**Kick-off memo: pneumatic rack and pinion rotary actuator**

Builders of handling machines need a compact unit that swings grippers, flaps, trays and valves between two end positions on shop air. We plan 800 a year. It is a mid-priced industrial product: cost matters, but so do service and long use.

**Work**
- Swing: 180 degrees, with each end adjustable by 5 degrees in or out.
- Torque: 21 N m at 6 bar, in both directions. Everything must bear 10 bar.
- Fastest swing: 0.5 s.
- At 6 bar, each end must stop a load that arrives with 2 J, without a hard knock.
- Lost motion at the output: 1 degree at most.
- Loads on the output: 100 N along its axis, and 2,100 N static across it at its front face.

**Fits the machine**
- The machine's shaft has a DIN 5482 spline, 40 x 36, and may enter from either side or pass right through.
- The unit bolts by its front or rear face with four M10 screws: two 58 mm apart, 77 mm above the output axis, and two 96 mm apart, 38 mm below it. The machine's plate has a 100 mm hole round the output.
- Tubes with G3/8 fittings arrive from the front.
- The controller needs a 24 V DC signal at each end position, through M8 three-pole plugs.

**Limits**
- Room: 620 mm long, 100 mm deep and 180 mm high, without the leads.
- Mass: 7.5 kg at most.
- Air: 2 to 10 bar, filtered to 40 microns.
- Surroundings: -20 to 80 C, in workshops.

End positions, end damping and seals must be adjustable or replaceable with hand tools. No adjuster may come out under pressure. Processes and suppliers are open.

The designer's answer:

**1. The shaft and the room fix bore and pinion together**

I allow 15 % for friction. A 40 mm piston gives 754 N at 6 bar, so 21 N m needs a radius of 21 / (754 x 0.85) = 32.8 mm. I take 33 teeth of module 2, a 33 mm pitch radius, for 21.1 N m. With 32 teeth it would be 20.5.

- A 32 mm bore needs a 51 mm radius and a 161 mm stroke. Each side grows by the extra 57 mm, to about 660 mm overall: too long.
- A 50 mm bore needs a 21 mm radius. The tooth roots would then be 37 mm across, inside the 40 mm spline.

The stroke is pi x 33 = 103.7 mm. At 10 bar the piston pushes with 1,257 N, the output gives 35 N m, and the teeth part with 1,257 x tan 20 = 457 N.

**2. One rack between two pistons**

Each piston takes air on its outer face only, so torque is equal both ways and no rod needs a seal. A single double-acting piston with a 20 mm rod would lose a quarter of its area on one side and give 15.9 N m. Two racks would halve the force on each, but double the barrels, caps and pistons.

The rack is 20 x 26 mm. Its lower corners lie 18.9 mm from the barrel axis, so it enters the 40 mm bore. It is 190 mm long: with the far end trimmed out by 5 degrees, the guide ring still starts 0.7 mm inside the barrel's full bore.

**3. Setting the mesh without loading the barrels**

An acetal shoe backs the rack over the pinion. An M16 screw from above sets it, and a brass-tipped screw locks that. The 457 N on the screw's end is 3.3 MPa on the acetal.

Each piston pushes on the rack's end through the magnet's retainer, and floats 0.25 mm radially on a pilot. A spring pin draws a piston inward when no air pushes it, as when the output is turned by hand. The pitch line lies 14 mm below the piston axis, which makes a couple of 1,257 x 14 = 17.6 N m. Guide rings 217 mm apart can carry it with 81 N each.

Rack and pinion are 42CrMo4 with hardened teeth. By the Lewis formula the tooth bends at 1,257 / (20 x 2 x 0.37) = 85 MPa.

**4. A hollow output that passes through its own bearing bore**

Two 61910 bearings, 50 x 72 x 12, sit in one through bore. The pinion's 70 mm tips pass it; the next size down, 68 mm outside, would block them.

The bearings are 45.5 mm apart between centres. The 2,100 N load acts 64 mm from the rear one, so the front one carries 2,100 x 64 / 45.5 = 2,950 N, or about 3.6 kN with the tooth load in the worst direction. Its static rating is over 10 kN.

A wave spring behind the rear bearing gives 60 N/mm x 3 mm = 180 N, against the 100 N axial load. The flanges hold the lip seals and stand 5 mm proud, inside the plate's 100 mm hole.

**5. Barrels clamped by tie rods**

The barrel is 45 x 40 mm tube; at 10 bar its wall sees 1 x 40 / 5 = 8 MPa. Aluminium lets the piston's magnet reach the switch. Four M6 rods a side, tightened to 4 N m, give up to 4 / (0.2 x 0.006) = 3.3 kN each, against 314 N each from the air.

**6. Stopping softly, then exactly**

Over the last 27 degrees an 18 mm nose on the piston enters a floating seal in the cap. The trapped air leaves through a bypass past a needle. To take 2 J and the drive's 754 N over 15.5 mm, the cushion needs 13.7 J / 15.6 cm3, a mean of 8.8 bar. Even with the needle shut, the air reaches that only if it still has about 3 bar when the nose enters.

The piston screw's head then meets an M20 x 1.5 stop screw; one turn is 2.6 degrees. A wall across the cap holds the stop's O-ring. The stop's shoulder meets one side of the wall 6.7 degrees in, and a snap ring on its tip meets the other side 7.0 degrees out, so it cannot be blown out. The needle is captive under a snap ring too.

**7. Air and signals**

A stroke takes 130 cm3. In 0.5 s that is 21 m/s through a tube of 4 mm bore. The G3/8 ports face forward, one in each cap.

Two reed switches ride on clamps that slide along a tie rod. Their leads run toward the housing and, when it is bolted by its front face, drop behind it; on a rear mounting, or with a shaft that passes right through, they must be led another way, which isn't in the model yet. Neither crosses a joint that moves in work.

**8. Making 800 a year**

- Housing: 6061, milled, with both bearing seats bored in one pass. The bores and faces would need machining on a casting as well.
- Flanges, pistons, noses: 6061, turned. Diameters that must run true share a chucking.
- End caps: 6061 square bar, turned from both ends; the mill adds the air ways.
- Pinion: turned, hobbed and broached soft; teeth hardened, journals and seal lands ground.
- Rack: flat bar, milled; teeth cut and hardened, back ground.
- Barrels: drawn 6063 tube, sawn and faced.
- Stops, shoe screw, tie rods: stainless 303 from bar. Needles: brass.
- Shoe and guide rings: acetal, cut from stock.
- Magnet retainers: laser-cut aluminium.
- Switch clamps: PA6-GF30, moulded, because hook, tongue and foot come in one small piece.
- Bought: bearings, wave spring, seals, O-rings, magnets, snap rings, pins, screws, nuts, washers, breather, port plugs, switches and leads.

**9. Assembly and service**

1. Fit the breather, slide in the shoe and catch it with its screw.
2. Pass the rack through until it stands out equally on both sides.
3. Insert the pinion from the rear, its mark at the top. Press on the front bearing and fit the front flange with its seal.
4. Press on the rear bearing, then fit the wave spring and the rear flange. Set the shoe for least backlash while the rack slides by hand, and lock it at 3 N m.
5. Dress each piston and pin it to the rack. Slide on the barrel and screw in the tie rods.
6. Fit stop, needle, snap rings and seals to each cap. Push it on and tighten the nuts diagonally.
7. Set the stops without pressure, lock them at 25 N m and fit the domed nuts. Open the needles 1.5 turns, and plug the ports for transport.
8. Clamp the switches and plug in their leads.

For new piston or cushion seals, only the caps and barrels come off.

**10. Check against the brief**

- Torque: to be tested. The calculation gives 21.1 N m at 6 bar, almost no margin, and it rests on the 15 % allowed for friction. Above 15.6 % the bore must grow.
- Swing and trim: met, 180 degrees, with 6.7 in and 7.0 out at each end. At 5 degrees out the piston is still 1.3 mm off the cap.
- 10 bar: met for barrels (8 MPa; 6063-T6 yields above 150), teeth (85 MPa; hardened 42CrMo4 yields above 600) and tie rods (314 N; 0.8 kN of clamping is left if the nut's drag takes 3 N m). The shoe's creep under 3.3 MPa at 80 C is to be worked out; end caps, pistons and seals are to be pressure-tested, above 10 bar, as the cushion exceeds it.
- 0.5 s swing and 2 J at each end: to be tested, with a throttle on the exhaust to keep the cushion's 3 bar; the design has none so far.
- Lost motion: to be tested. The teeth give 0.12 / 33 rad = 0.2 degrees; with the rack rocking in the pistons' play I estimate under 0.7.
- Output loads: met, at least 145 N of preload over the length tolerances against 100 N, and 3.6 kN on a bearing rated over 10 kN.
- Room: met, 546 x 85 x about 160 mm, over domed nuts, flanges and switch plugs.
- Mass: first estimated at 5.7 kg; the pieces' volumes and densities give about 6.4. Both are under 7.5, to be weighed.
- Spline, M10 pattern, plate hole, G3/8 ports, 24 V signals and M8 plugs: met. On a front mounting the machine's plate must end short of the caps, to leave the ports free; whether it does is still to be asked of the builders.
- Air from 2 bar, and -20 to 80 C: to be tested. Filtering to 40 microns: met, as the needle's gap is 0.75 x 0.2 = 0.15 mm as set.
- Hand-tool service and captive adjusters: met, as long as the machine's plate ends short of the caps, since the needles open to the rear. The shoe screw can be unscrewed, but no air pressure acts on it.
- Long use: not shown; seals, guide rings, shoe and teeth need an endurance test.
- Price: not costed.

Two more points stay open. There is no brake, so a hanging load needs pilot check valves in the machine; the builders haven't yet said whether they will fit them. The switch clamps' set screws take 0.2 N m and no more, which a plain key easily exceeds: the hook must be made stronger, or a torque key supplied.

design.py (build123d, millimetres) builds the pieces and their assembly, and ends with product, the parts list, where each made piece names the folder of its shop programs. Its other words: bodies: what moves as one, the first standing still; joins: how the copies of a body hold; joints: a tree, each at 0 in the pose drawn; flexible: thin and springy; stops: copies that meet at the end of a range; couples: gears, screws, belts and cables; cables: drawn only; order: each copy with the way it comes from, and how far; show: about six seconds of the product at work; stands: false if it is held, hung or bolted down; mounted: what a wall, door or bench holds; yearly: how many are made in a year; spec: the ratings, loads, sizes and flows of such a product; drives: what moves each axis; tools: tool points with their payload; tolerances: datums, sizes and fits that matter, by piece. Part 1 of 2:

FILE: design.py
"""Pneumatic rack and pinion rotary actuator: 40 mm bore, 180 degrees, hollow splined output.

Two opposed pistons carry a rack over a pinion. Each end cap has a G3/8 port, an air cushion
and a stop screw; two magnetic switches report the end positions.
"""

from math import acos, cos, degrees, pi, radians, sin, sqrt, tan

from build123d import *


# ---------------------------------------------------------------- axes and ratings
OUTPUT_Z = 63
BARREL_Z = 110
BORE = 40
SWING = 180  # each stop trims its end by 5 degrees in or out
WORK_BAR, MOST_BAR = 6, 10
SWING_SECONDS = 0.5
CLEAR_BORE = 4  # that of a 6 mm air tube; the swing takes 110 litres of free air a minute
EFFICIENCY = 0.85  # seals, shoe and teeth
EDGE = 0.5  # chamfer on edges, and lead-in of seats
SMALL_EDGE = 0.3
DRILL_POINT, JIG_DRILL_POINT, FLAT = 140, 118, 180  # angles at the bottoms of holes

# ---------------------------------------------------------------- gearing
MODULE = 2
TEETH = 33
PRESSURE_ANGLE = 20
THINNING = 0.06  # off the teeth of both rack and pinion
GEAR_WIDTH = 22
PITCH_R = MODULE * TEETH / 2
TIP_D = MODULE * (TEETH + 2)
ROOT_D = MODULE * (TEETH - 2.5)
TOOTH_PITCH = pi * MODULE
MM_A_DEGREE = radians(PITCH_R)
STROKE = SWING * MM_A_DEGREE

# ---------------------------------------------------------------- housing
HOUSING_W, HOUSING_D, HOUSING_H, HOUSING_EDGE = 120, 75, 150, 0.8
MOUNT_HOLES = [(-29, 140), (29, 140), (-48, 25), (48, 25)]  # x, z
MOUNT_TAP = dict(d=10, pitch=1.5, core=8.5, thread=20, depth=24)  # thread, and its repeat in the rear face
RECESS_D, RECESS_DEPTH = 97.4, 4  # sinks the flange
RECESS_Y = HOUSING_D / 2 - RECESS_DEPTH
FLANGE_TAP = dict(d=5, pitch=0.8, core=4.2, thread=9.5, depth=12)
RACK_WAY_D = 41
BARREL_SEAT_D, BARREL_SEAT_DEPTH = 45.15, 14
ROD_TAP = dict(d=6, pitch=1, core=5, thread=14, depth=17)
BREATHER_TAP = dict(d=5, pitch=0.8, core=4.2, thread=8, depth=21)  # vents the gear room, and takes grease for the teeth
BREATHER_WELL_D, BREATHER_WELL_DEPTH = 14, 5  # sinks the breather, with room for its socket

# ---------------------------------------------------------------- output
BEARING_BORE, BEARING_D, BEARING_W = 50, 72, 12  # 61910
INNER_RING_D, OUTER_RING_BORE, BALL_CIRCLE, BALL_D = 56.9, 65.1, 61, 6.35
BEARING_Y = 18  # inner face of the front bearing, which abuts its flange
# A wave spring of 60 N/mm behind the rear bearing takes up the end float: 180 N, and 145 N or more over the length tolerances
SPRING_D, SPRING_BORE, SPRING_T, SPRING_WAVES, SPRING_FREE, SPRING_FITTED = 71, 64, 0.7, 4, 5.5, 2.5
SPRING_BITE = 0.1  # drawn so far into each of its seats
BEARING_SEATS = (BEARING_Y, BEARING_Y - SPRING_FITTED)  # front, rear
JOURNAL_D = BEARING_BORE + 0.01  # k6
SHOULDER_D, SHOULDER_FILLET, JOURNAL_LEAD = 55, 1.5, 1
JOURNAL_RELIEF = dict(root=BEARING_BORE - 1, width=2, r=0.5)  # run-out for the grinding wheel
HUB_D = 48
FLANGE_D, FLANGE_PROUD, FLANGE_BORE = 97, 5, 49
HUB_Y = HOUSING_D / 2 + FLANGE_PROUD
FLANGE_T = HUB_Y - RECESS_Y
FLANGE_PCD, FLANGE_SCREWS, FLANGE_SCREW_L = 85, 6, 12
FLANGE_HOLE, FLANGE_CBORE_D, FLANGE_CBORE_DEPTH = 5.5, 9, 5.3
FLANGE_SPIGOT_D = BEARING_D - 0.04
FLANGE_SPIGOT_L = RECESS_Y - BEARING_Y - BEARING_W
HUB_SEAL_D, HUB_SEAL_W, HUB_SEAL_SEAT = 62, 7, 8.5
# Internal involute spline DIN 5482 A 40 x 36
SPLINE_MAJOR, SPLINE_MINOR, SPLINE_TEETH, SPLINE_MODULE, SPLINE_GAP, SPLINE_ANGLE = 40, 36, 20, 1.9, 3.04, 30
SPLINE_MOUTH_D = 41  # the spline runs right through, and the rear flange repeats the front one
# Timing mark on the hub's rear face: a gear tooth and a spline gap lie in line with it within 0.3 degrees, and it is at the top at mid-swing
MARK_D, MARK_DEPTH, MARK_R = 1.2, 0.5, 22

# ---------------------------------------------------------------- rack and its shoe
RACK_L, RACK_W, RACK_H = 190, 20, 26
RACK_GAPS = 29
RACK_PITCH_Z = OUTPUT_Z + PITCH_R - BARREL_Z  # heights from the barrel axis
RACK_TIP_Z = RACK_PITCH_Z - MODULE
RACK_BACK_Z = RACK_TIP_Z + RACK_H
RACK_SOCKET_D, RACK_SOCKET_DEPTH = 12.5, 14
PIN_D, PIN_L, PIN_INSET = 4, 18, 7  # spring pin ISO 8752, across each socket
SHOE_D, SHOE_L, SHOE_SKIRT = 40, 70, 6
SHOE_CHANNEL = RACK_W + 0.6
SHOE_POCKET_D, SHOE_POCKET_Z = 14, 16
SHOE_SCREW_D, SHOE_SCREW_PITCH, SHOE_SCREW_PROUD = 16, 1.5, 1.5
SHOE_SCREW_L = HOUSING_H + SHOE_SCREW_PROUD - BARREL_Z - SHOE_POCKET_Z
SHOE_DOG_D, SHOE_DOG_L = SHOE_POCKET_D - 0.2, 5  # the teeth part with 457 N at 10 bar, which is 3.3 MPa on the acetal
# A brass-tipped set screw in the rear face, at 3 N m, locks the shoe screw
JAM_D, JAM_PITCH, JAM_L, JAM_TIP_D, JAM_TIP_L, JAM_Z = 6, 1, 16, 4, 2, 141
JAM_WELL_D, JAM_WELL_DEPTH = 6.6, 14
KEY_AF, KEY_DEPTH, KEY_DRILL, KEY_DRILL_DEPTH, KEY_MOUTH = 8, 7, 8.2, 9, 0.7  # hexagon socket of the shoe and stop screws

# ---------------------------------------------------------------- piston, from the rack's end outward
RETAINER_D, RETAINER_BORE, RETAINER_T = 38.5, 12.6, 3
MAGNET_D, MAGNET_BORE, MAGNET_W = 38.5, 30.2, 5
# The piston pushes on the rack's end face and floats 0.25 each way on it, so that the shoe sets the mesh without loading the barrel
PILOT_D, PILOT_L = RACK_SOCKET_D - 0.5, RACK_SOCKET_DEPTH - 1
PILOT_HOLE = PIN_D + 0.6  # the pin only draws an idle piston along
MAGNET_SEAT_D = 30
GUIDE_D, GUIDE_BORE, GUIDE_W, GUIDE_SLIT = BORE - 0.25, 36, 10, 1.5
GUIDE_SEAT_D = GUIDE_BORE - 0.05
GUIDE_Z = RETAINER_T + MAGNET_W + 0.3
LAND_Z = GUIDE_Z + GUIDE_W + 0.2
PISTON_D, PISTON_L = 39.3, 26
PISTON_GROOVE = dict(root=32, z=20.5, width=3.4)
PISTON_SEAL_LIP, PISTON_SEAL_W = BORE + 1.2, 3  # free; the barrel squeezes it by 13 %
NOSE_SEAT_D, NOSE_SEAT_DEPTH = 18, 2
NOSE_Z = PISTON_L - NOSE_SEAT_DEPTH
PISTON_TAP = dict(d=8, pitch=1.25, core=6.8, thread=17, depth=20)  # blind, so that no air passes along the screw
NOSE_D, NOSE_L, NOSE_HOLE = NOSE_SEAT_D - 0.05, 28, 8.4
NOSE_TIP_D, NOSE_TAPER_L = 16.4, 2.5
NOSE_CBORE_D, NOSE_CBORE_DEPTH = 13.5, 7.5
PISTON_SCREW_L, PISTON_SCREW_HEAD = 35, 8  # holds the nose, at 12 N m; its head strikes the stop
PISTON_SCREW_Z = NOSE_Z + NOSE_L - NOSE_CBORE_DEPTH
CAP_SCREWS = {5: (8.5, 4), 8: (13, 6)}  # ISO 4762: head, key

# ---------------------------------------------------------------- barrels, caps and tie rods
BARREL_D = 45
CAP_X, CAP_SIDE, CAP_L = 186, 55, 43
CAP_END_X = CAP_X + CAP_L
BARREL_X = HOUSING_W / 2 - BARREL_SEAT_DEPTH
BARREL_L = CAP_X - BARREL_X
BARREL_LEAD_D, BARREL_LEAD_L = 41.6, 2  # lead-in for the seals
ROD_D, ROD_SQUARE, ROD_HOLE = 6, 40, 6.6
ROD_X, ROD_L, ROD_THREAD = HOUSING_W / 2 - 2 * ROD_D, 193, 16  # cold-drawn, two diameters in the housing, nuts at 4 N m
WASHER_T = 1.6
O_RINGS = {"Cap": (35, 2.5), "Stop": (14, 2), "Needle": (4.5, 1.5)}  # bore and cord; squeezed by 20 to 22 %
SPIGOT_D, SPIGOT_L = BORE - 0.15, 9
SPIGOT_GROOVE = dict(root=36.1, z=-6.5, width=3.15)
CUSHION_MOUTH, CUSHION_ROOM = 23, NOSE_SEAT_D + 1  # the room's end backs the cushion seal to 0.5 from the nose
CUSHION_SEAL_D, CUSHION_SEAL_W, CUSHION_FLOAT = 26, 7, 0.6
CUSHION_GROOVE = dict(root=CUSHION_SEAL_D + 1, z=-7, width=CUSHION_SEAL_W + CUSHION_FLOAT)
CUSHION_WALL_Z = CUSHION_GROOVE["z"] + CUSHION_GROOVE["width"]
# The gland is a wall across the cap: it holds the stop's O-ring, and its two faces end the stop's travel
GLAND_BORE, GLAND_INNER_Z, GLAND_OUTER_Z = 14.3, 20, 25.5
GLAND_CONE = 0.3  # chamfer at its inner mouth, which presses the stop's snap ring into its groove
GLAND_GROOVE = dict(root=17.2, z=21.3, width=2.65)
CAP_RELIEF = dict(root=20.4, z=GLAND_OUTER_Z, width=3)  # the stop's thread takes the rest of the cap
NOTCH_D, NOTCH_R, NOTCH_DEPTH, NOTCHES = 6, 12, 4, 4  # let supply air past the lifted cushion seal
PORT_Z = 15
PORT_TAP = dict(d=16.66, pitch=1.337, core=15.25, thread=14.8, depth=17)  # G3/8 port to ISO 1179-1: 12 of full thread, and the tap's lead
AIR_WAY_D, AIR_WAY_Z = 8, 12  # from the port into the cushion room
NEEDLE_X, NEEDLE_Z = 8, 10  # off the axis, where the cap is deep enough to sink it
BYPASS_D, BYPASS_X, BYPASS_Y, BYPASS_DEPTH = 2.5, 10, 12.1, SPIGOT_L + NEEDLE_Z
NEEDLE_BORE, NEEDLE_BORE_DEPTH, NEEDLE_SEAT, NEEDLE_SEAT_DEPTH = 7, 9, 2, 23
NEEDLE_MOUTH, NEEDLE_MOUTH_DEPTH = 8, 3.3  # wider than the needle's O-ring, which passes the snap ring's groove untouched
NEEDLE_LEAD_ANGLE, NEEDLE_LEAD_R = 20, 1  # lead-in to ISO 3601-2 from the mouth to the bore, with its edge rounded
NEEDLE_LEAD_DEPTH = NEEDLE_MOUTH_DEPTH + (NEEDLE_MOUTH - NEEDLE_BORE) / 2 / tan(radians(NEEDLE_LEAD_ANGLE))
NEEDLE_TAP = dict(d=5, pitch=0.5, core=4.5, thread=15, depth=17.8)
SNAP_WIRE, SNAP_GAP, SNAP_SLOT, SNAP_DEPTH = 0.8, 2.5, 0.9, 1.2  # ring DIN 7993 B 8, which keeps the needle captive
SNAP_GROOVE = dict(root=NEEDLE_MOUTH + SNAP_WIRE, z=CAP_SIDE / 2 - SNAP_DEPTH - SNAP_SLOT / 2, width=SNAP_SLOT)

# ---------------------------------------------------------------- cushion needle, from its tip
NEEDLE_TURNS, NEEDLE_MOST_TURNS = 1.5, 2.5  # open as set, and when its shoulder meets the snap ring
NEEDLE_TIP_D, NEEDLE_STEM_D, NEEDLE_CONE_L = 1.2, 2.8, 4
NEEDLE_THREAD_Z, NEEDLE_HEAD_Z, NEEDLE_COLLAR_Z, NEEDLE_SHOULDER_Z, NEEDLE_L = 6, 11.6, 16.5, 17.6, 18.9
NEEDLE_SEAT_Y = CAP_SIDE / 2 - NEEDLE_TAP["depth"] - (NEEDLE_TAP["core"] - NEEDLE_SEAT) / 2 / tan(radians(DRILL_POINT / 2))
NEEDLE_Y = NEEDLE_SEAT_Y - NEEDLE_CONE_L * (NEEDLE_SEAT - NEEDLE_TIP_D) / (NEEDLE_STEM_D - NEEDLE_TIP_D) + NEEDLE_TURNS * NEEDLE_TAP["pitch"]
NEEDLE_HEAD_D, NEEDLE_COLLAR_D, NEEDLE_TOP_D = NEEDLE_BORE - 0.1, NEEDLE_MOUTH - 0.1, 5.6
NEEDLE_RELIEF = dict(root=4.2, z=NEEDLE_HEAD_Z - 1.3, width=1.3)
NEEDLE_GROOVE = dict(root=4.6, z=NEEDLE_HEAD_Z + 0.8, width=2)
NEEDLE_SLOT_W, NEEDLE_SLOT_DEPTH = 1, 1.2

# ---------------------------------------------------------------- stop screw, from its tip
STOP_X = RACK_L / 2 + PISTON_SCREW_Z + PISTON_SCREW_HEAD + STROKE / 2  # meets the piston screw's head
STOP_D, STOP_PITCH, STOP_L = 20, 1.5, 55  # locked at 25 N m; the 8 mm of thread left in the cap at the outer end bear nine times its pull
STOP_STEM_D, STOP_STEM_L = 14, 16  # plain, and in the O-ring over the whole travel
STOP_TIP_D, STOP_LEAD_L = 13, 0.9
STOP_RING_WIRE, STOP_RING_GAP, STOP_RING_Z = 1, 3, 2.4  # ring DIN 7993 A 14, which keeps the stop captive
STOP_GROOVE = dict(root=STOP_STEM_D - STOP_RING_WIRE, z=STOP_RING_Z - 0.55, width=1.1, edge=0.2)  # its broken edges spare the O-ring
# The shoulder meets the gland 6.7 degrees in, and the ring meets its cone 7 degrees out
STOP_IN = STOP_X + STOP_STEM_L - CAP_X - GLAND_OUTER_Z
STOP_RING_OFF = STOP_RING_WIRE / sqrt(2) - GLAND_CONE - (GLAND_BORE - STOP_STEM_D) / 2  # from the seated ring's middle to the gland's face
STOP_OUT = CAP_X + GLAND_INNER_Z - STOP_X - STOP_RING_Z - STOP_RING_OFF

# ---------------------------------------------------------------- nuts and port plugs
NUT_AF, LOCK_NUT_H = 30, 10
DOME_HEX_H, DOME_D, DOME_H = 16, 28, 34  # DIN 1587
NUT_TURNS = (18, -22)
PLUG_D, PLUG_T, PLUG_SHANK_L = 24, 2.5, 8
PLUG_DISH_D, PLUG_DISH_DEPTH = 17.5, 1.8
PLUG_WALL = 1.8
PLUG_BAR_W, PLUG_SLOT_W = 5.5, 1.8

# ---------------------------------------------------------------- switches: x toward the clamp, y out from the barrel's axis, z toward the housing
SWITCH_LEAN = 20
SWITCH_X = (136, 127.5)  # inner ends of the left and right switch, as set: each magnet stops under its switch
SWITCH_L, SWITCH_W, SWITCH_H = 32, 12.5, 11
SWITCH_SOLE_W, SWITCH_BEVEL_H, SWITCH_EDGE = 7, 3.5, 1.5
SWITCH_SOLE = BARREL_D / 2 + 2  # the clamp's foot lies under it
SWITCH_TOP = SWITCH_SOLE + SWITCH_H
SOCKET_Z, SOCKET_D, SOCKET_H = -5, 5.6, 5
SOCKET_BEAD = 0.35  # the plug snaps over it
ELBOW_Y, ELBOW_REACH = SWITCH_TOP + 12, 17
DOVETAIL_Y, DOVETAIL_NECK, DOVETAIL_TIP, DOVETAIL_DEPTH = 31.3, 2.6, 4.4, 2  # section of the groove
DOVETAIL_PLAY = 0.25  # the switch slides on freely, and its own screw draws the flanks tight
SWITCH_SCREW_D, SWITCH_SCREW_PITCH, SWITCH_SCREW_L, SWITCH_SCREW_Z = 3, 0.5, 10, -21
CLAMP_X, CLAMP_L = 152.5, 15
CLAMP_R, CLAMP_CENTRE = 13, (11, 22)
CLAMP_CLEAR, CLAMP_FOOT_X = 0.2, -4.5
CLAMP_WALL, CLAMP_CORE_DEPTH = 2.2, 6.2  # cored from both ends to an even wall
DRAFT = 0.6
CLAMP_SEAT = ROD_D + 0.1
CLAMP_SCREW_D, CLAMP_SCREW_L, CLAMP_SCREW_ANGLE = 4, 12, -32  # tightened to 0.2 N m and no more: 380 N at most, where the hook bears 600
CLAMP_BOSS_D, CLAMP_TAP_CORE = 7.5, 3.3
CLAMP_ROD_ANGLE = 45 + SWITCH_LEAN
CLAMP_ROD = Vector(ROD_SQUARE / sqrt(2), 0).rotate(Axis.Z, CLAMP_ROD_ANGLE)
LEAD_D = 2.4
LEAD_PLUG_D, LEAD_PLUG_L = 10, 36
LEAD_PLUGS = [(x, 75, LEAD_PLUG_D / 2) for x in (0, 42)]  # behind the housing
LEAD_WAYS = [[(-88, 16, 154), (-72, 15, 149), (-63, 19, 140), (-63, 39, 124), (-42, 54, 85), (-6, 54, 30)],
             [(94, -11, 153), (74, 1, 153), (65, 16, 149), (64, 38, 130), (60, 54, 85), (44, 54, 30)]]

UP = (Align.CENTER, Align.CENTER, Align.MIN)
DOWN = (Align.CENTER, Align.CENTER, Align.MAX)


# ================================================================ sketches and features that pieces share
def chamfered(corners):
    """An outline of (diameter, z) points; a third number chamfers that corner."""
    points = []
    for k, (d, z, *size) in enumerate(corners):
        if not size:
            points.append((d, z))
            continue
        for other in (corners[k - 1], corners[(k + 1) % len(corners)]):
            way = Vector((other[0] - d) / 2, other[1] - z).normalized() * size[0]
            points.append((d + 2 * way.X, z + way.Y))
    return points


def half_section(corners, plane=Plane.XZ):
    """Half the section of a round piece, about the plane's y axis."""
    return plane * Face(Wire.make_polygon([(d / 2, z) for d, z in chamfered(corners)]))


def ring_section(outside, inside, z, width, edge=None):
    cut = (edge,) if edge else ()
    return half_section([(inside, z, *cut), (outside, z, *cut), (outside, z + width, *cut), (inside, z + width, *cut)])


def groove_section(groove, open_to):
    section = ring_section(open_to, groove["root"], groove["z"], groove["width"])
    if "edge" in groove:
        edge, near, far = groove["edge"], groove["z"], groove["z"] + groove["width"]
        section += half_section([(open_to - 2 * edge, near), (open_to, near - edge), (open_to, far + edge), (open_to - 2 * edge, far)])
    return section.fillet_2d(groove["r"], section.vertices().sort_by(Axis.X)[:2]) if "r" in groove else section


def point_length(d, angle=DRILL_POINT):
    return d / 2 / tan(radians(angle / 2))


def hole(place, steps, point=DRILL_POINT, mouth=0):
    """A hole into the face at place: (diameter, depth) steps, a drill's point and a chamfered mouth."""
    first, corners, top = steps[0][0], [(0, 0)], 0
    for d, depth in steps:
        corners += [(d, -top), (d, -depth)]
        top = depth
    if mouth:
        corners[1:2] = [(first + 2 * mouth, 0), (first, -mouth)]
    corners.append((0, -top - round(point_length(steps[-1][0], point), 6)))
    return place * Solid.revolve(half_section(corners), 360, Axis.Z)


def tapped(place, tap, point=DRILL_POINT):
    return hole(place, [(tap["d"], tap["thread"]), (tap["core"], tap["depth"])], point, SMALL_EDGE)


def square(side):
    return [(u * side / 2, v * side / 2) for u, v in ((1, 1), (-1, 1), (-1, -1), (1, -1))]


def polar(r, angle):
    return r * cos(radians(angle)), r * sin(radians(angle))


def involute_flank(pitch_r, thickness, pressure_angle, radii):
    """(radius, angle from the tooth's middle) along an involute flank."""
    def involute(a):
        return tan(a) - a

    base = pitch_r * cos(radians(pressure_angle))
    start = thickness / 2 / pitch_r + involute(radians(pressure_angle))
    return [(r, degrees(start - involute(acos(min(base / r, 1))))) for r in radii]


def toothed(flank, count):
    """A face with count teeth, the first on +y; the flank runs from root to tip."""
    (root, foot), (tip, crest), edges = flank[0], flank[-1], []
    for k in range(count):
        middle, step = 90 + 360 * k / count, 360 / count
        rising = [Vector(polar(r, middle - a)) for r, a in flank]
        falling = [Vector(polar(r, middle + a)) for r, a in flank[::-1]]
        edges += [
            Edge.make_spline(rising),
            Edge.make_three_point_arc(rising[-1], polar(tip, middle), falling[0]),
            Edge.make_spline(falling),
            Edge.make_three_point_arc(falling[-1], polar(root, middle + step / 2), polar(root, middle + step - foot)),
        ]
    return Face(Wire(edges))


def hexagon_socket(top):
    """Drilled, then broached for an 8 mm key."""
    socket = Pos(0, 0, top) * Face(Wire.make_polygon([polar(KEY_AF / sqrt(3), 60 * k) for k in range(6)]))
    return hole(Pos(0, 0, top), [(KEY_DRILL, KEY_DRILL_DEPTH)], mouth=KEY_MOUTH) + Solid.extrude(socket, (0, 0, -KEY_DEPTH))


GEAR_FLANK = involute_flank(PITCH_R, TOOTH_PITCH / 2 - THINNING, PRESSURE_ANGLE, [(ROOT_D + (TIP_D - ROOT_D) * k / 8) / 2 for k in range(9)])
SPLINE_FLANK = involute_flank(SPLINE_MODULE * SPLINE_TEETH / 2, SPLINE_GAP, SPLINE_ANGLE, [(SPLINE_MINOR + (SPLINE_MAJOR - SPLINE_MINOR) * k / 3) / 2 for k in range(4)])
FLANGE_HOLES = [polar(FLANGE_PCD / 2, 360 * k / FLANGE_SCREWS) for k in range(FLANGE_SCREWS)]

# Frames: z points outward along the left and right barrel, and out of the front and rear flange
ENDS = [Pos(0, 0, BARREL_Z) * Rot(0, turn, 0) for turn in (-90, 90)]
FACES = [Pos(0, 0, OUTPUT_Z) * Rot(turn, 0, 0) for turn in (90, -90)]
# In the end cap
PORT = Pos(0, -CAP_SIDE / 2, PORT_Z) * Rot(90, 0, 0)
AIR_WAY = Pos(0, 0, AIR_WAY_Z - PORT_Z) * PORT
NEEDLE = Pos(NEEDLE_X, 0, NEEDLE_Z) * Rot(-90, 0, 0)
NOTCH_PLACES = [polar(NOTCH_R, 360 * k / NOTCHES) for k in range(NOTCHES)]
# In the housing
BREATHER = Pos(HOUSING_W / 2 - BREATHER_WELL_DEPTH, 0, OUTPUT_Z) * Rot(0, 90, 0)
JAM = Pos(0, 0, JAM_Z) * Rot(-90, 0, 0)
# In the pinion
MARK = Pos(0, MARK_R, -HUB_Y) * Rot(180, 0, 0)
# In the piston, and in each end of the rack
PIN = Pos(0, 0, -PIN_INSET) * Rot(-90, 0, 0)
# In the switch clamp: the set screw's tip lies on the tie rod
CLAMP_SCREW = Pos(CLAMP_ROD) * Rot(0, 0, CLAMP_SCREW_ANGLE) * Rot(0, 90, 0) * Pos(0, 0, ROD_D / 2 + CLAMP_SCREW_L)
# In the switch: its screw's tip lies on the clamp's tongue
TONGUE_X = SWITCH_W / 2 - DOVETAIL_DEPTH + DOVETAIL_PLAY
SWITCH_SCREW = Pos(TONGUE_X - SWITCH_SCREW_L, DOVETAIL_Y, SWITCH_SCREW_Z) * Rot(0, -90, 0)
SWITCH_SCREW_SUNK = TONGUE_X - SWITCH_SCREW_L + SWITCH_W / 2


def along(z):
    return Pos(0, 0, z)


def on_barrel(side, x):
    """The switch's frame at x from the middle; side 0 is the left barrel, where it leans to the rear."""
    lean = polar(1, SWITCH_LEAN)
    return Rot(0, 0, 180 * (1 - side)) * Plane((x, 0, BARREL_Z), (0, -lean[0], -lean[1]), (-1, 0, 0)).location


# ================================================================ made pieces
def make_housing():
    with BuildPart() as housing:
        Box(HOUSING_W, HOUSING_D, HOUSING_H, align=UP)
        for axis in (Axis.X, Axis.Y, Axis.Z):
            block = Box(HOUSING_W, HOUSING_D, HOUSING_H, align=UP, mode=Mode.PRIVATE).solid()
            add(block.chamfer(HOUSING_EDGE, None, block.edges().filter_by(axis)), mode=Mode.INTERSECT)
        # Output bore, flange recesses and their screws
        for face in FACES:
            add(hole(face * along(HOUSING_D / 2), [(RECESS_D, RECESS_DEPTH)], FLAT), mode=Mode.SUBTRACT)
            add(hole(face * along(RECESS_Y), [(BEARING_D, RECESS_Y)], FLAT, EDGE), mode=Mode.SUBTRACT)
            add([tapped(face * Pos(x, y, RECESS_Y), FLANGE_TAP) for x, y in FLANGE_HOLES], mode=Mode.SUBTRACT)
        # Mounting holes, front and rear
        for side in (-1, 1):
            add([tapped(Pos(x, side * HOUSING_D / 2, z) * Rot(-side * 90, 0, 0), MOUNT_TAP) for x, z in MOUNT_HOLES], mode=Mode.SUBTRACT)
        # Rack way, barrel seats and tie rod threads
        for end in ENDS:
            side_face = end * along(HOUSING_W / 2)
            add(hole(side_face, [(BARREL_SEAT_D, BARREL_SEAT_DEPTH), (RACK_WAY_D, HOUSING_W / 2)], FLAT, EDGE), mode=Mode.SUBTRACT)
            add([tapped(side_face * Pos(x, y), ROD_TAP) for x, y in square(ROD_SQUARE)], mode=Mode.SUBTRACT)
        # Shoe screw, the jam screw that locks it, and the breather
        add(hole(along(HOUSING_H), [(SHOE_SCREW_D, HOUSING_H - BARREL_Z)], FLAT, EDGE), mode=Mode.SUBTRACT)
        add(hole(JAM * along(HOUSING_D / 2), [(JAM_WELL_D, JAM_WELL_DEPTH), (JAM_D, HOUSING_D / 2)], FLAT, SMALL_EDGE), mode=Mode.SUBTRACT)
        add([hole(BREATHER * along(BREATHER_WELL_DEPTH), [(BREATHER_WELL_D, BREATHER_WELL_DEPTH)], FLAT, EDGE), tapped(BREATHER, BREATHER_TAP)], mode=Mode.SUBTRACT)
    return housing.part


FLANGE_OUTSIDE = [(0, -FLANGE_SPIGOT_L), (FLANGE_SPIGOT_D, -FLANGE_SPIGOT_L, EDGE), (FLANGE_SPIGOT_D, 0), (FLANGE_D, 0, SMALL_EDGE), (FLANGE_D, FLANGE_T, SMALL_EDGE), (0, FLANGE_T)]


def make_flange():
    with BuildPart() as flange:
        revolve(half_section(FLANGE_OUTSIDE), Axis.Z)
        inner_face = along(-FLANGE_SPIGOT_L) * Rot(180, 0, 0)
        add(hole(inner_face, [(HUB_SEAL_D, HUB_SEAL_SEAT)], FLAT, EDGE), mode=Mode.SUBTRACT)
        add(hole(along(FLANGE_T), [(FLANGE_BORE, FLANGE_T)], FLAT, SMALL_EDGE), mode=Mode.SUBTRACT)
        steps = [(FLANGE_CBORE_D, FLANGE_CBORE_DEPTH), (FLANGE_HOLE, FLANGE_T)]
        add([hole(Pos(x, y, FLANGE_T), steps, FLAT, SMALL_EDGE) for x, y in FLANGE_HOLES], mode=Mode.SUBTRACT)
    return flange.part


def pinion_end(seat, grinding=0.0):
    """From the hub's face, past the bearing's shoulder at seat, to the teeth; grinding is the stock on the journal's and seal land's diameters."""
    journal_end = seat + BEARING_W - grinding / 2
    return [(0, HUB_Y), (HUB_D + grinding, HUB_Y, EDGE + grinding / 2), (HUB_D + grinding, journal_end + JOURNAL_LEAD), (JOURNAL_D + grinding, journal_end),
            (JOURNAL_D + grinding, seat), (SHOULDER_D, seat), (SHOULDER_D, GEAR_WIDTH / 2), (TIP_D, GEAR_WIDTH / 2, EDGE)]


def make_pinion():
    with BuildPart() as pinion:
        front, rear = (pinion_end(seat) for seat in BEARING_SEATS)
        revolve(half_section(front + [(d, -z, *edge) for d, z, *edge in rear[::-1]]), Axis.Z)
        roots = pinion.edges().filter_by(GeomType.CIRCLE).filter_by_position(Axis.Z, -GEAR_WIDTH / 2, GEAR_WIDTH / 2).sort_by(SortBy.RADIUS)[:2]
        fillet(roots, SHOULDER_FILLET)
        for turn, seat in zip((0, 180), BEARING_SEATS):
            revolve(Rot(0, turn, 0) * groove_section({**JOURNAL_RELIEF, "z": seat}, SHOULDER_D), Axis.Z, mode=Mode.SUBTRACT)
            add(hole(Rot(0, turn, 0) * along(HUB_Y), [(SPLINE_MINOR - 1, HUB_Y)], FLAT, (SPLINE_MOUTH_D - SPLINE_MINOR + 1) / 2), mode=Mode.SUBTRACT)
        with BuildSketch() as gaps:
            Circle(TIP_D / 2 + 1)
            add(toothed([*GEAR_FLANK[:-1], (TIP_D / 2 + 0.01, GEAR_FLANK[-1][1])], TEETH), mode=Mode.SUBTRACT)
        extrude(gaps.sketch, GEAR_WIDTH / 2 + 1, both=True, mode=Mode.SUBTRACT)
        extrude(toothed(SPLINE_FLANK, SPLINE_TEETH), HUB_Y, both=True, mode=Mode.SUBTRACT)
        add(hole(MARK, [(MARK_D, MARK_DEPTH)], JIG_DRILL_POINT), mode=Mode.SUBTRACT)
    return pinion.part


def make_rack():
    def half_gap(z):
        return TOOTH_PITCH / 4 + THINNING / 2 - (z - RACK_PITCH_Z) * tan(radians(PRESSURE_ANGLE))

    root = RACK_PITCH_Z + 1.25 * MODULE
    with BuildPart() as rack:
        with Locations(along(RACK_TIP_Z)):
            Box(RACK_L, RACK_W, RACK_H, align=UP)
        chamfer(rack.faces().sort_by(Axis.Z)[-1].edges(), 2 * EDGE)
        with BuildSketch(Plane.XZ):
            with GridLocations(TOOTH_PITCH, 1, RACK_GAPS, 1):
                Polygon((half_gap(RACK_TIP_Z), RACK_TIP_Z), (half_gap(root), root), (-half_gap(root), root), (-half_gap(RACK_TIP_Z), RACK_TIP_Z), align=None)
        extrude(amount=RACK_W, both=True, mode=Mode.SUBTRACT)
        for turn in (-90, 90):
            end = Rot(0, turn, 0) * along(RACK_L / 2)
            add(hole(end, [(RACK_SOCKET_D, RACK_SOCKET_DEPTH)], JIG_DRILL_POINT, EDGE), mode=Mode.SUBTRACT)
            add(hole(end * PIN * along(RACK_W / 2), [(PIN_D, RACK_W)], FLAT, SMALL_EDGE), mode=Mode.SUBTRACT)
    return rack.part


def make_guide_shoe():
    with BuildPart() as shoe:
        revolve(half_section([(0, -SHOE_L / 2), (SHOE_D, -SHOE_L / 2, 2 * EDGE), (SHOE_D, SHOE_L / 2, 2 * EDGE), (0, SHOE_L / 2)], Plane((0, 0, 0), (0, 0, 1), (0, 1, 0))), Axis.X)
        split(bisect_by=Plane.XY.offset(-SHOE_SKIRT))
        with Locations(along(RACK_BACK_Z)):
            Box(SHOE_L, SHOE_CHANNEL, SHOE_D, align=DOWN, mode=Mode.SUBTRACT)
        with Locations(along(SHOE_POCKET_Z)):
            Cylinder(SHOE_POCKET_D / 2, SHOE_D, align=UP, mode=Mode.SUBTRACT)
    return shoe.part


SHOE_SCREW_OUTSIDE = [(0, 0), (SHOE_DOG_D, 0, SMALL_EDGE), (SHOE_DOG_D, SHOE_DOG_L), (SHOE_SCREW_D, SHOE_DOG_L + 1), (SHOE_SCREW_D, SHOE_SCREW_L, 1), (0, SHOE_SCREW_L)]


def make_shoe_screw():
    with BuildPart() as screw:
        revolve(half_section(SHOE_SCREW_OUTSIDE), Axis.Z)
        add(hexagon_socket(SHOE_SCREW_L), mode=Mode.SUBTRACT)
    return screw.part


PISTON_OUTSIDE = [(0, -PILOT_L), (PILOT_D, -PILOT_L, EDGE), (PILOT_D, RETAINER_T), (MAGNET_SEAT_D, RETAINER_T, EDGE), (MAGNET_SEAT_D, GUIDE_Z), (GUIDE_SEAT_D, GUIDE_Z, EDGE),
                  (GUIDE_SEAT_D, LAND_Z), (PISTON_D, LAND_Z, SMALL_EDGE), (PISTON_D, PISTON_L, EDGE), (0, PISTON_L)]


def make_piston():
    with BuildPart() as piston:
        revolve(half_section(PISTON_OUTSIDE), Axis.Z)
        revolve(groove_section(PISTON_GROOVE, BORE), Axis.Z, mode=Mode.SUBTRACT)
        add([hole(along(PISTON_L), [(NOSE_SEAT_D, NOSE_SEAT_DEPTH)], FLAT, SMALL_EDGE), tapped(along(NOSE_Z), PISTON_TAP)], mode=Mode.SUBTRACT)
        with Locations(PIN):
            Cylinder(PILOT_HOLE / 2, 2 * PILOT_D, mode=Mode.SUBTRACT)
    return piston.part


def make_magnet_retainer():
    with BuildPart() as retainer:
        with BuildSketch():
            Circle(RETAINER_D / 2)
            Circle(RETAINER_BORE / 2, mode=Mode.SUBTRACT)
        extrude(amount=RETAINER_T)
    return retainer.part


def make_guide_ring():
    with BuildPart() as ring:
        revolve(ring_section(GUIDE_D, GUIDE_BORE, 0, GUIDE_W, SMALL_EDGE), Axis.Z)
        with Locations((0, GUIDE_D / 2)):
            Box(GUIDE_SLIT, GUIDE_D / 2, GUIDE_W, align=UP, mode=Mode.SUBTRACT)
    return ring.part


NOSE_OUTSIDE = [(0, 0), (NOSE_D, 0, SMALL_EDGE), (NOSE_D, NOSE_L - NOSE_TAPER_L), (NOSE_TIP_D, NOSE_L), (0, NOSE_L)]


def make_cushion_nose():
    with BuildPart() as nose:
        revolve(half_section(NOSE_OUTSIDE), Axis.Z)
        with Locations(along(NOSE_L)):
            CounterBoreHole(NOSE_HOLE / 2, NOSE_CBORE_D / 2, NOSE_CBORE_DEPTH)
    return nose.part


def make_barrel():
    with BuildPart() as barrel:
        revolve(half_section([(BARREL_LEAD_D, 0), (BARREL_D, 0, SMALL_EDGE), (BARREL_D, BARREL_L, SMALL_EDGE), (BARREL_LEAD_D, BARREL_L),
                              (BORE, BARREL_L - BARREL_LEAD_L), (BORE, BARREL_LEAD_L)]), Axis.Z)
    return barrel.part


CAP_INSIDE = [(0, -SPIGOT_L), (CUSHION_MOUTH + 2 * EDGE, -SPIGOT_L), (CUSHION_MOUTH, EDGE - SPIGOT_L), (CUSHION_MOUTH, CUSHION_WALL_Z),
              (CUSHION_ROOM, CUSHION_WALL_Z, SMALL_EDGE), (CUSHION_ROOM, GLAND_INNER_Z), (GLAND_BORE + 2 * GLAND_CONE, GLAND_INNER_Z),
              (GLAND_BORE, GLAND_INNER_Z + GLAND_CONE), (0, GLAND_INNER_Z + GLAND_CONE)]


def needle_mouth():
    """Half the section of the needle's hole, from the cap's rear face through the O-ring's lead-in."""
    section = half_section([(0, 0), (NEEDLE_MOUTH + 2 * SMALL_EDGE, 0), (NEEDLE_MOUTH, -SMALL_EDGE), (NEEDLE_MOUTH, -NEEDLE_MOUTH_DEPTH),
                            (NEEDLE_BORE, -NEEDLE_LEAD_DEPTH), (NEEDLE_BORE, -NEEDLE_BORE_DEPTH), (0, -NEEDLE_BORE_DEPTH)])
    return section.fillet_2d(NEEDLE_LEAD_R, section.vertices().group_by(Axis.Z)[1])


def make_end_cap():
    with BuildPart() as cap:
        with BuildSketch():
            RectangleRounded(CAP_SIDE, CAP_SIDE, EDGE)
        extrude(amount=CAP_L)
        revolve(half_section([(0, 0), (SPIGOT_D, 0), (SPIGOT_D, -SPIGOT_L, EDGE), (0, -SPIGOT_L)]), Axis.Z)
        revolve(groove_section(SPIGOT_GROOVE, BARREL_D), Axis.Z, mode=Mode.SUBTRACT)
        # Cushion room with its seal groove and notches
        spigot_face = along(-SPIGOT_L) * Rot(180, 0, 0)
        revolve(half_section(CAP_INSIDE), Axis.Z, mode=Mode.SUBTRACT)
        revolve(groove_section(CUSHION_GROOVE, NOSE_D), Axis.Z, mode=Mode.SUBTRACT)
        with BuildSketch(Plane.XY.offset(-SPIGOT_L)):
            with PolarLocations(NOTCH_R / 2, NOTCHES):
                SlotCenterToCenter(NOTCH_R, NOTCH_D)
        extrude(amount=NOTCH_DEPTH, mode=Mode.SUBTRACT)
        # The stop screw's thread and gland, and the tie rods' holes
        add(hole(along(CAP_L), [(STOP_D, CAP_L - GLAND_OUTER_Z)], FLAT, SMALL_EDGE), mode=Mode.SUBTRACT)
        add(hole(along(GLAND_OUTER_Z), [(GLAND_BORE, GLAND_OUTER_Z)], FLAT, SMALL_EDGE), mode=Mode.SUBTRACT)
        for groove in (CAP_RELIEF, GLAND_GROOVE):
            revolve(groove_section(groove, STOP_STEM_D), Axis.Z, mode=Mode.SUBTRACT)
        with Locations(along(CAP_L)), Locations(*square(ROD_SQUARE)):
            Hole(ROD_HOLE / 2)
        # Port
        add([tapped(PORT, PORT_TAP, FLAT), hole(AIR_WAY, [(AIR_WAY_D, CAP_SIDE / 2)], FLAT)], mode=Mode.SUBTRACT)
        # Cushion bypass: from the barrel, past the needle's seat, into the cushion room
        add(hole(Pos(BYPASS_X, BYPASS_Y) * spigot_face, [(BYPASS_D, BYPASS_DEPTH)]), mode=Mode.SUBTRACT)
        rear_face = NEEDLE * along(CAP_SIDE / 2)
        steps = [(NEEDLE_BORE, NEEDLE_BORE_DEPTH), (NEEDLE_TAP["d"], NEEDLE_TAP["thread"]), (NEEDLE_TAP["core"], NEEDLE_TAP["depth"])]
        add([hole(rear_face, steps), hole(rear_face, [(NEEDLE_SEAT, NEEDLE_SEAT_DEPTH)])], mode=Mode.SUBTRACT)
        add(rear_face * Solid.revolve(needle_mouth(), 360, Axis.Z), mode=Mode.SUBTRACT)
        add(NEEDLE * Solid.revolve(groove_section(SNAP_GROOVE, NEEDLE_TAP["d"]), 360, Axis.Z), mode=Mode.SUBTRACT)
    return cap.part


def make_tie_rod():
    with BuildPart() as rod:
        Cylinder(ROD_D / 2, ROD_L, align=UP)
        chamfer(rod.edges().filter_by(GeomType.CIRCLE), EDGE)
    return rod.part


STOP_OUTSIDE = [(0, 0), (STOP_TIP_D, 0), (STOP_STEM_D, STOP_LEAD_L), (STOP_STEM_D, STOP_STEM_L), (STOP_D, STOP_STEM_L, 1), (STOP_D, STOP_L, 1.2), (0, STOP_L)]


def make_stop_screw():
    with BuildPart() as screw:
        revolve(half_section(STOP_OUTSIDE), Axis.Z)
        revolve(groove_section(STOP_GROOVE, STOP_STEM_D), Axis.Z, mode=Mode.SUBTRACT)
        add(hexagon_socket(STOP_L), mode=Mode.SUBTRACT)
    return screw.part


NEEDLE_OUTSIDE = [(0, 0), (NEEDLE_TIP_D, 0), (NEEDLE_STEM_D, NEEDLE_CONE_L), (NEEDLE_STEM_D, NEEDLE_THREAD_Z), (NEEDLE_TAP["d"], NEEDLE_THREAD_Z, 0.4),
                  (NEEDLE_TAP["d"], NEEDLE_HEAD_Z), (NEEDLE_HEAD_D, NEEDLE_HEAD_Z, SMALL_EDGE), (NEEDLE_HEAD_D, NEEDLE_COLLAR_Z),
                  (NEEDLE_COLLAR_D, NEEDLE_COLLAR_Z + (NEEDLE_COLLAR_D - NEEDLE_HEAD_D) / 2), (NEEDLE_COLLAR_D, NEEDLE_SHOULDER_Z, SMALL_EDGE),
                  (NEEDLE_TOP_D, NEEDLE_SHOULDER_Z), (NEEDLE_TOP_D, NEEDLE_L, SMALL_EDGE), (0, NEEDLE_L)]


def make_cushion_needle():
    with BuildPart() as needle:
        revolve(half_section(NEEDLE_OUTSIDE), Axis.Z)
        for groove in (NEEDLE_RELIEF, NEEDLE_GROOVE):
            revolve(groove_section(groove, NEEDLE_BORE), Axis.Z, mode=Mode.SUBTRACT)
        with Locations(along(NEEDLE_L)):
            Box(NEEDLE_BORE, NEEDLE_SLOT_W, NEEDLE_SLOT_DEPTH, align=DOWN, mode=Mode.SUBTRACT)
    return needle.part


def dovetail(play=0.0):
    """The switch's groove, or with play the clamp's tongue, which stands that far off the groove's floor."""
    side, neck = SWITCH_W / 2, DOVETAIL_NECK / 2
    bottom, tip = side - DOVETAIL_DEPTH + play, neck + (DOVETAIL_TIP / 2 - neck) * (1 - play / DOVETAIL_DEPTH)
    corners = [(side + 1, -neck), (side + 1, neck), (side, neck), (bottom, tip), (bottom, -tip), (side, -neck)]
    return Face(Wire.make_polygon([(x, DOVETAIL_Y + y) for x, y in corners]))


def switch_section(play=0.0):
    """Across the switch; with play, the room that the clamp leaves for it."""
    sole, side = SWITCH_SOLE_W / 2 + play / 2, SWITCH_W / 2 + play
    half = [(sole, SWITCH_SOLE - play), (side, SWITCH_SOLE + SWITCH_BEVEL_H - play / 2), (side, SWITCH_TOP - SWITCH_EDGE), (side - SWITCH_EDGE, SWITCH_TOP)]
    return Face(Wire.make_polygon(half + [(-x, y) for x, y in half[::-1]]))


def make_switch_clamp(hole_d=CLAMP_SCREW_D):
    """Hooks over a tie rod, and carries the switch on a dovetail and on a foot that lies over the barrel."""
    with BuildSketch() as outline:
        with Locations(CLAMP_CENTRE):
            Circle(CLAMP_R)
        with Locations((CLAMP_FOOT_X, SWITCH_SOLE - DOVETAIL_PLAY)):
            Rectangle(CLAMP_R, CLAMP_R / 2, align=(Align.MIN, Align.MAX))
        Circle(BARREL_D / 2 + CLAMP_CLEAR, mode=Mode.SUBTRACT)
        add(switch_section(DOVETAIL_PLAY), mode=Mode.SUBTRACT)
        with Locations((0, DOVETAIL_Y)):
            Rectangle(SWITCH_W + 2 * DOVETAIL_PLAY, SWITCH_H, align=(Align.CENTER, Align.MIN), mode=Mode.SUBTRACT)
        with Locations(Pos(CLAMP_ROD / 2)):
            SlotCenterToCenter(CLAMP_ROD.length, CLAMP_SEAT, CLAMP_ROD_ANGLE, mode=Mode.SUBTRACT)
        fillet(outline.vertices().sort_by(Axis.Y)[0], 1.5)
        fillet(outline.vertices().filter_by_position(Axis.X, 0, SWITCH_W / 2 + 1).filter_by_position(Axis.Y, SWITCH_SOLE - 1, DOVETAIL_Y - 1), 1)
        add(dovetail(DOVETAIL_PLAY))
    with BuildSketch() as core:
        with Locations(CLAMP_CENTRE):
            Circle(CLAMP_R - CLAMP_WALL)
        Circle(BARREL_D / 2 + CLAMP_CLEAR + CLAMP_WALL, mode=Mode.SUBTRACT)
        Rectangle(SWITCH_W + 2 * (DOVETAIL_PLAY + CLAMP_WALL), 4 * SWITCH_TOP, mode=Mode.SUBTRACT)
        with Locations(Pos(CLAMP_ROD / 2)):
            SlotCenterToCenter(CLAMP_ROD.length, CLAMP_SEAT + 2 * CLAMP_WALL, CLAMP_ROD_ANGLE, mode=Mode.SUBTRACT)
        fillet(core.vertices(), 0.7)
    with BuildPart() as clamp:
        extrude(outline.sketch, CLAMP_L / 2)
        draft(clamp.faces().filter_by(Axis.Z, reverse=True), Plane.XY, DRAFT)
        pocket = extrude(along(CLAMP_L / 2) * core.sketch, -CLAMP_CORE_DEPTH, taper=DRAFT, mode=Mode.PRIVATE)
        pocket = pocket.fillet(EDGE, pocket.faces().sort_by(Axis.Z)[0].edges())
        add(pocket - hole(CLAMP_SCREW, [(CLAMP_BOSS_D, CLAMP_SCREW_L)], FLAT), mode=Mode.SUBTRACT)
        mirror(about=Plane.XY)
        add(hole(CLAMP_SCREW, [(hole_d, CLAMP_SCREW_L + ROD_D / 4)], FLAT), mode=Mode.SUBTRACT)
    return clamp.part


# ================================================================ bought pieces
def make_bearing_inner():
    with BuildPart() as ring:
        revolve(ring_section(INNER_RING_D, BEARING_BORE, 0, BEARING_W, SMALL_EDGE), Axis.Z)
        with Locations(along(BEARING_W / 2)):
            Torus(BALL_CIRCLE / 2, BALL_D / 2 + 0.03, mode=Mode.SUBTRACT)
    return ring.part


def make_bearing_outer():
    with BuildPart() as ring:
        revolve(ring_section(BEARING_D, OUTER_RING_BORE, 0, BEARING_W, SMALL_EDGE), Axis.Z)
        for z in (EDGE, BEARING_W - EDGE - 1):
            revolve(ring_section(OUTER_RING_BORE, INNER_RING_D + 0.2, z, 1), Axis.Z)
        with Locations(along(BEARING_W / 2)):
            Torus(BALL_CIRCLE / 2, BALL_D / 2)
    return ring.part


def make_hub_seal():
    w = HUB_SEAL_W
    with BuildPart() as seal:
        revolve(half_section([(HUB_SEAL_D + 0.2, 0, EDGE), (HUB_SEAL_D + 0.2, w, SMALL_EDGE), (HUB_D + 1, w), (HUB_D + 1.5, 4), (HUB_D - 0.5, 2), (HUB_D + 1.5, 0.8),
                              (HUB_D + 4.5, 0.8), (HUB_D + 4.5, w - 2), (HUB_SEAL_D - 3.5, w - 2), (HUB_SEAL_D - 3.5, 0)]), Axis.Z)
    return seal.part


def make_piston_seal():
    root, lip, w = PISTON_GROOVE["root"], PISTON_SEAL_LIP, PISTON_SEAL_W / 2
    with BuildPart() as seal:
        revolve(half_section([(root, -w), (root + 3, -w), (root + 4.5, -1), (lip - 1.2, -w), (lip, -1), (BORE - 0.2, 0),
                              (lip, 1), (lip - 1.2, w), (root + 4.5, 1), (root + 3, w), (root, w)]), Axis.Z)
    return seal.part


def make_cushion_seal():
    """Floats in its groove: cushion pressure seats it; supply air lifts it, and goes round it to the cap's notches."""
    d, w, lip = CUSHION_SEAL_D, CUSHION_SEAL_W, NOSE_D - 1.1
    with BuildPart() as seal:
        revolve(half_section([(NOSE_D + 2, 0), (d - 1.5, 0), (d, 1), (d, w), (NOSE_D + 1, w), (lip, 3.5), (lip, 2.5)]), Axis.Z)
    return seal.part


def make_wave_spring():
    """One turn of flat wire with a gap, as fitted."""
    rise = (SPRING_FITTED - SPRING_T) / 2 + SPRING_BITE
    rims = [Edge.make_spline([(*polar(d / 2, a), rise * (1 + sin(radians(SPRING_WAVES * a))) - SPRING_BITE) for a in range(3, 358, 6)]) for d in (SPRING_BORE, SPRING_D)]
    with BuildPart() as spring:
        add(Solid.extrude(Face.make_surface_from_curves(*rims), (0, 0, SPRING_T)))
    return spring.part


def make_o_ring(bore, cord):
    with BuildPart() as ring:
        Torus((bore + cord) / 2, cord / 2)
    return ring.part


def make_snap_ring(d, wire, gap):
    with BuildPart() as ring:
        Torus(d / 2, wire / 2)
        with Locations((0, d / 2)):
            Box(gap, d / 2, d, mode=Mode.SUBTRACT)
    return ring.part


def make_spring_pin():
    """Slotted; drawn a little over its hole, as it springs."""
    d, end = PIN_D + 0.04, PIN_L / 2
    with BuildPart() as pin:
        revolve(half_section([(0.6 * PIN_D, -end), (d, -end, EDGE), (d, end, EDGE), (0.6 * PIN_D, end)]), Axis.Z)
        with Locations((0, d / 2)):
            Box(EDGE, d, PIN_L, mode=Mode.SUBTRACT)
    return pin.part


def make_magnet():
    with BuildPart() as magnet:
        revolve(ring_section(MAGNET_D, MAGNET_BORE, 0, MAGNET_W), Axis.Z)
    return magnet.part


def make_cap_screw(d, length):
    head, key = CAP_SCREWS[d]
    with BuildPart() as screw:
        revolve(half_section([(0, -length), (d, -length, 0.6), (d, 0), (head, 0), (head, d, d / 12), (0, d)]), Axis.Z)
        with BuildSketch(Plane.XY.offset(d)):
            RegularPolygon(key / 2, 6, major_radius=False)
        extrude(amount=-0.55 * d, mode=Mode.SUBTRACT)
    return screw.part


def make_set_screw(d, length):
    with BuildPart() as screw:
        revolve(half_section([(0, -length), (d, -length, d / 8), (d, 0, SMALL_EDGE), (0, 0)]), Axis.Z)
        with BuildSketch():
            RegularPolygon(d / 4, 6, major_radius=False)
        extrude(amount=-0.6 * d, mode=Mode.SUBTRACT)
    return screw.part


def make_jam_screw():
    with BuildPart() as screw:
        add(make_set_screw(JAM_D, JAM_L - JAM_TIP_L))
        with Locations(along(-JAM_L)):
            Cylinder(JAM_TIP_D / 2, JAM_TIP_L, align=UP)
    return screw.part


def hexagon(across, height):
    """A nut's blank, with its corners turned off."""
    rise = across * (1.2 - 1) / 2 * tan(radians(30))
    prism = Solid.extrude(Face(Wire.make_polygon([polar(across / sqrt(3), 60 * k) for k in range(6)])), (0, 0, height))
    turned = half_section([(0, 0), (0.97 * across, 0), (1.17 * across, rise), (1.17 * across, height - rise), (0.97 * across, height), (0, height)])
    return prism & Solid.revolve(turned, 360, Axis.Z)


def make_rod_nut():
    with BuildPart() as nut:
        add(hexagon(10, 5.2))
        revolve(half_section([(0, 5.2), (9.4, 5.2), (9.4, 7, 0.7), (0, 7)]), Axis.Z)
        Hole(ROD_D / 2)
    return nut.part


def make_rod_washer():
    with BuildPart() as washer:
        revolve(ring_section(12, 6.4, 0, WASHER_T), Axis.Z)
    return washer.part


def make_lock_nut():
    with BuildPart() as nut:
        add(hexagon(NUT_AF, LOCK_NUT_H))
        Hole(STOP_D / 2)
    return nut.part

def make_domed_nut():
    with BuildPart() as nut:
        add(hexagon(NUT_AF, DOME_HEX_H))
        with BuildSketch(Plane.XZ):
            with BuildLine():
                crown = CenterArc((0, DOME_H - DOME_D / 2), DOME_D / 2, 0, 90)
                Polyline(crown @ 1, (0, DOME_HEX_H), (DOME_D / 2, DOME_HEX_H), crown @ 0)
            make_face()
        revolve(axis=Axis.Z)
        Cylinder(STOP_D / 2, 24, align=UP, mode=Mode.SUBTRACT)
    return nut.part


def make_port_plug():
    """A dished head, with a screwdriver slot in the bar across it."""
    with BuildPart() as plug:
        revolve(half_section([(0, -PLUG_SHANK_L), (PORT_TAP["d"], -PLUG_SHANK_L, 0.8), (PORT_TAP["d"], 0), (PLUG_D, 0), (PLUG_D, PLUG_T, EDGE), (0, PLUG_T)]), Axis.Z)
        with BuildSketch(Plane.XY.offset(PLUG_T)):
            Circle(PLUG_DISH_D / 2)
            Rectangle(PLUG_BAR_W, PLUG_D, mode=Mode.SUBTRACT)
            Rectangle(PLUG_SLOT_W, PLUG_DISH_D - 1)
        extrude(amount=-PLUG_DISH_DEPTH, mode=Mode.SUBTRACT)
        add(hole(along(-PLUG_SHANK_L) * Rot(180, 0, 0), [(PORT_TAP["d"] - 2 * PLUG_WALL, PLUG_SHANK_L - PLUG_WALL)], FLAT), mode=Mode.SUBTRACT)
    return plug.part


def make_breather():
    with BuildPart() as breather:
        add(hexagon(8, 3))
        revolve(half_section([(0, -5), (BREATHER_TAP["d"], -5, EDGE), (BREATHER_TAP["d"], 3), (7, 3), (6.5, 4.5), (0, 4.5)]), Axis.Z)
        Hole(1.4)
    return breather.part


def plug_socket():
    """The switch's M8 snap connector, with its bead and a flat that keys the plug."""
    bead = SOCKET_D + 2 * SOCKET_BEAD
    stub = half_section([(0, 0), (SOCKET_D, 0), (SOCKET_D, 1.5), (bead, 1.9), (bead, 2.3), (SOCKET_D, 3.2), (SOCKET_D, SOCKET_H, SMALL_EDGE), (0, SOCKET_H)])
    return Solid.revolve(stub, 360, Axis.Z) - Solid.make_box(2, SOCKET_D, 2, Plane((SOCKET_D / 2 - 0.8, -SOCKET_D / 2, 3.4)))


def make_switch():
    with BuildPart() as switch:
        extrude(switch_section(), SWITCH_L, dir=(0, 0, -1))
        chamfer(switch.faces().filter_by(Axis.Z).edges(), EDGE)
        extrude(dovetail(), SWITCH_L, dir=(0, 0, -1), mode=Mode.SUBTRACT)
        add(hole(SWITCH_SCREW * along(SWITCH_SCREW_SUNK), [(SWITCH_SCREW_D, SWITCH_W - DOVETAIL_DEPTH)], FLAT), mode=Mode.SUBTRACT)
        with Locations(Pos(0, SWITCH_TOP) * Rot(-90, 0, 0)):
            with Locations((0, -SOCKET_Z)):
                add(plug_socket())
            with Locations((-2, 13.5), (-2, 18)):  # lamps
                Cylinder(1.5, EDGE, align=UP)
    return switch.part


def make_elbow_plug():
    """M8, three poles, snap-on; its origin lies on the switch's top."""
    rise = ELBOW_Y - SWITCH_TOP
    with BuildPart() as plug:
        with Locations(Rot(-90, 0, 0)):
            Cylinder(3.9, rise, align=UP)
            with Locations(along(rise - 5.5)):
                Cylinder(4.6, 3, align=UP)
        with Locations((0, rise)):
            Box(9, 8.5, 10)
        fillet(plug.edges().filter_by(GeomType.LINE).filter_by_position(Axis.Y, rise, 2 * rise), 1.5)
        boot = [(0, 4), (7.4, 4), (7, 10), (5.5, 10), (5.5, 11), (6.6, 11), (6.4, 12.5), (5, 12.5), (5, 13.5), (6.2, 13.5), (6, 15), (4.5, 15), (4.2, ELBOW_REACH), (0, ELBOW_REACH)]
        revolve(Pos(0, rise) * half_section(boot), Axis((0, rise, 0), (0, 0, 1)))
        with Locations(Rot(-90, 0, 0)):
            add(plug_socket(), mode=Mode.SUBTRACT)
    return plug.part


def make_lead_plug():
    """M8, three poles, keyed; the lead enters at z = 0."""
    d, length = LEAD_PLUG_D, LEAD_PLUG_L
    with BuildPart() as plug:
        revolve(half_section([(0, 0), (4.5, 0), (6, 8), (d, 11), (d, length - 14), (7, length - 14), (7, length - 13), (d, length - 13, EDGE), (d, length - 6, EDGE),
                              (8, length - 6), (8, length), (5.6, length), (5.6, length - 6), (0, length - 6)]), Axis.Z)
        with Locations(along(length - 6)), Locations((-1.7, 0), (1.7, 0), (0, 1.7)):
            Cylinder(0.5, 5, align=UP)
    return plug.part


def groove_middle(groove):
    return groove["z"] + groove["width"] / 2


if __name__ == "__main__":
    flange, hub_seal, flange_screw = make_flange(), make_hub_seal(), make_cap_screw(FLANGE_TAP["d"], FLANGE_SCREW_L)
    bearing_inner, bearing_outer = make_bearing_inner(), make_bearing_outer()
    piston, retainer, guide_ring, nose, magnet = make_piston(), make_magnet_retainer(), make_guide_ring(), make_cushion_nose(), make_magnet()
    piston_seal, piston_screw, piston_pin = make_piston_seal(), make_cap_screw(PISTON_TAP["d"], PISTON_SCREW_L), make_spring_pin()
    barrel, cap, rod, rod_nut, washer = make_barrel(), make_end_cap(), make_tie_rod(), make_rod_nut(), make_rod_washer()
    cap_ring, cushion_seal, needle, needle_ring = make_o_ring(*O_RINGS["Cap"]), make_cushion_seal(), make_cushion_needle(), make_o_ring(*O_RINGS["Needle"])
    stop, stop_ring, lock_nut, domed_nut, plug = make_stop_screw(), make_o_ring(*O_RINGS["Stop"]), make_lock_nut(), make_domed_nut(), make_port_plug()
    switch, clamp, elbow, lead_plug = make_switch(), make_switch_clamp(), make_elbow_plug(), make_lead_plug()
    clamp_screw, switch_screw = make_set_screw(CLAMP_SCREW_D, CLAMP_SCREW_L), make_set_screw(SWITCH_SCREW_D, SWITCH_SCREW_L)
    snap_ring, stop_snap_ring = make_snap_ring(NEEDLE_MOUTH, SNAP_WIRE, SNAP_GAP), make_snap_ring(STOP_STEM_D, STOP_RING_WIRE, STOP_RING_GAP)

    pistons = [end * along(RACK_L / 2) for end in ENDS]
    caps = [end * along(CAP_X) for end in ENDS]
    rods = [end * Pos(x, y) for end in ENDS for x, y in square(ROD_SQUARE)]
    nuts = [end * Rot(0, 0, turn) * along(CAP_END_X) for end, turn in zip(ENDS, NUT_TURNS)]
    clamps = [on_barrel(side, CLAMP_X) for side in (0, 1)]
    switches = [on_barrel(side, x) for side, x in enumerate(SWITCH_X)]

    assembly = Compound(children=[
        Location() * make_housing(),  # Housing-1
        FACES[0] * make_pinion(),  # Pinion-1
        *[face * along(seat) * bearing_inner for face, seat in zip(FACES, BEARING_SEATS)],  # Bearing inner ring
        *[face * along(seat) * bearing_outer for face, seat in zip(FACES, BEARING_SEATS)],  # Bearing outer ring
        FACES[1] * along(BEARING_SEATS[1] + BEARING_W) * make_wave_spring(),  # Wave spring-1
        *[face * along(RECESS_Y) * flange for face in FACES],  # Flange
        *[face * along(RECESS_Y - FLANGE_SPIGOT_L + HUB_SEAL_SEAT - HUB_SEAL_W) * hub_seal for face in FACES],  # Hub seal
        *[face * Pos(x, y, HUB_Y - FLANGE_CBORE_DEPTH) * flange_screw for face in FACES for x, y in FLANGE_HOLES],  # Flange screw
        BREATHER * make_breather(),  # Breather-1
        along(BARREL_Z) * make_rack(),  # Rack-1
        along(BARREL_Z) * make_guide_shoe(),  # Guide shoe-1
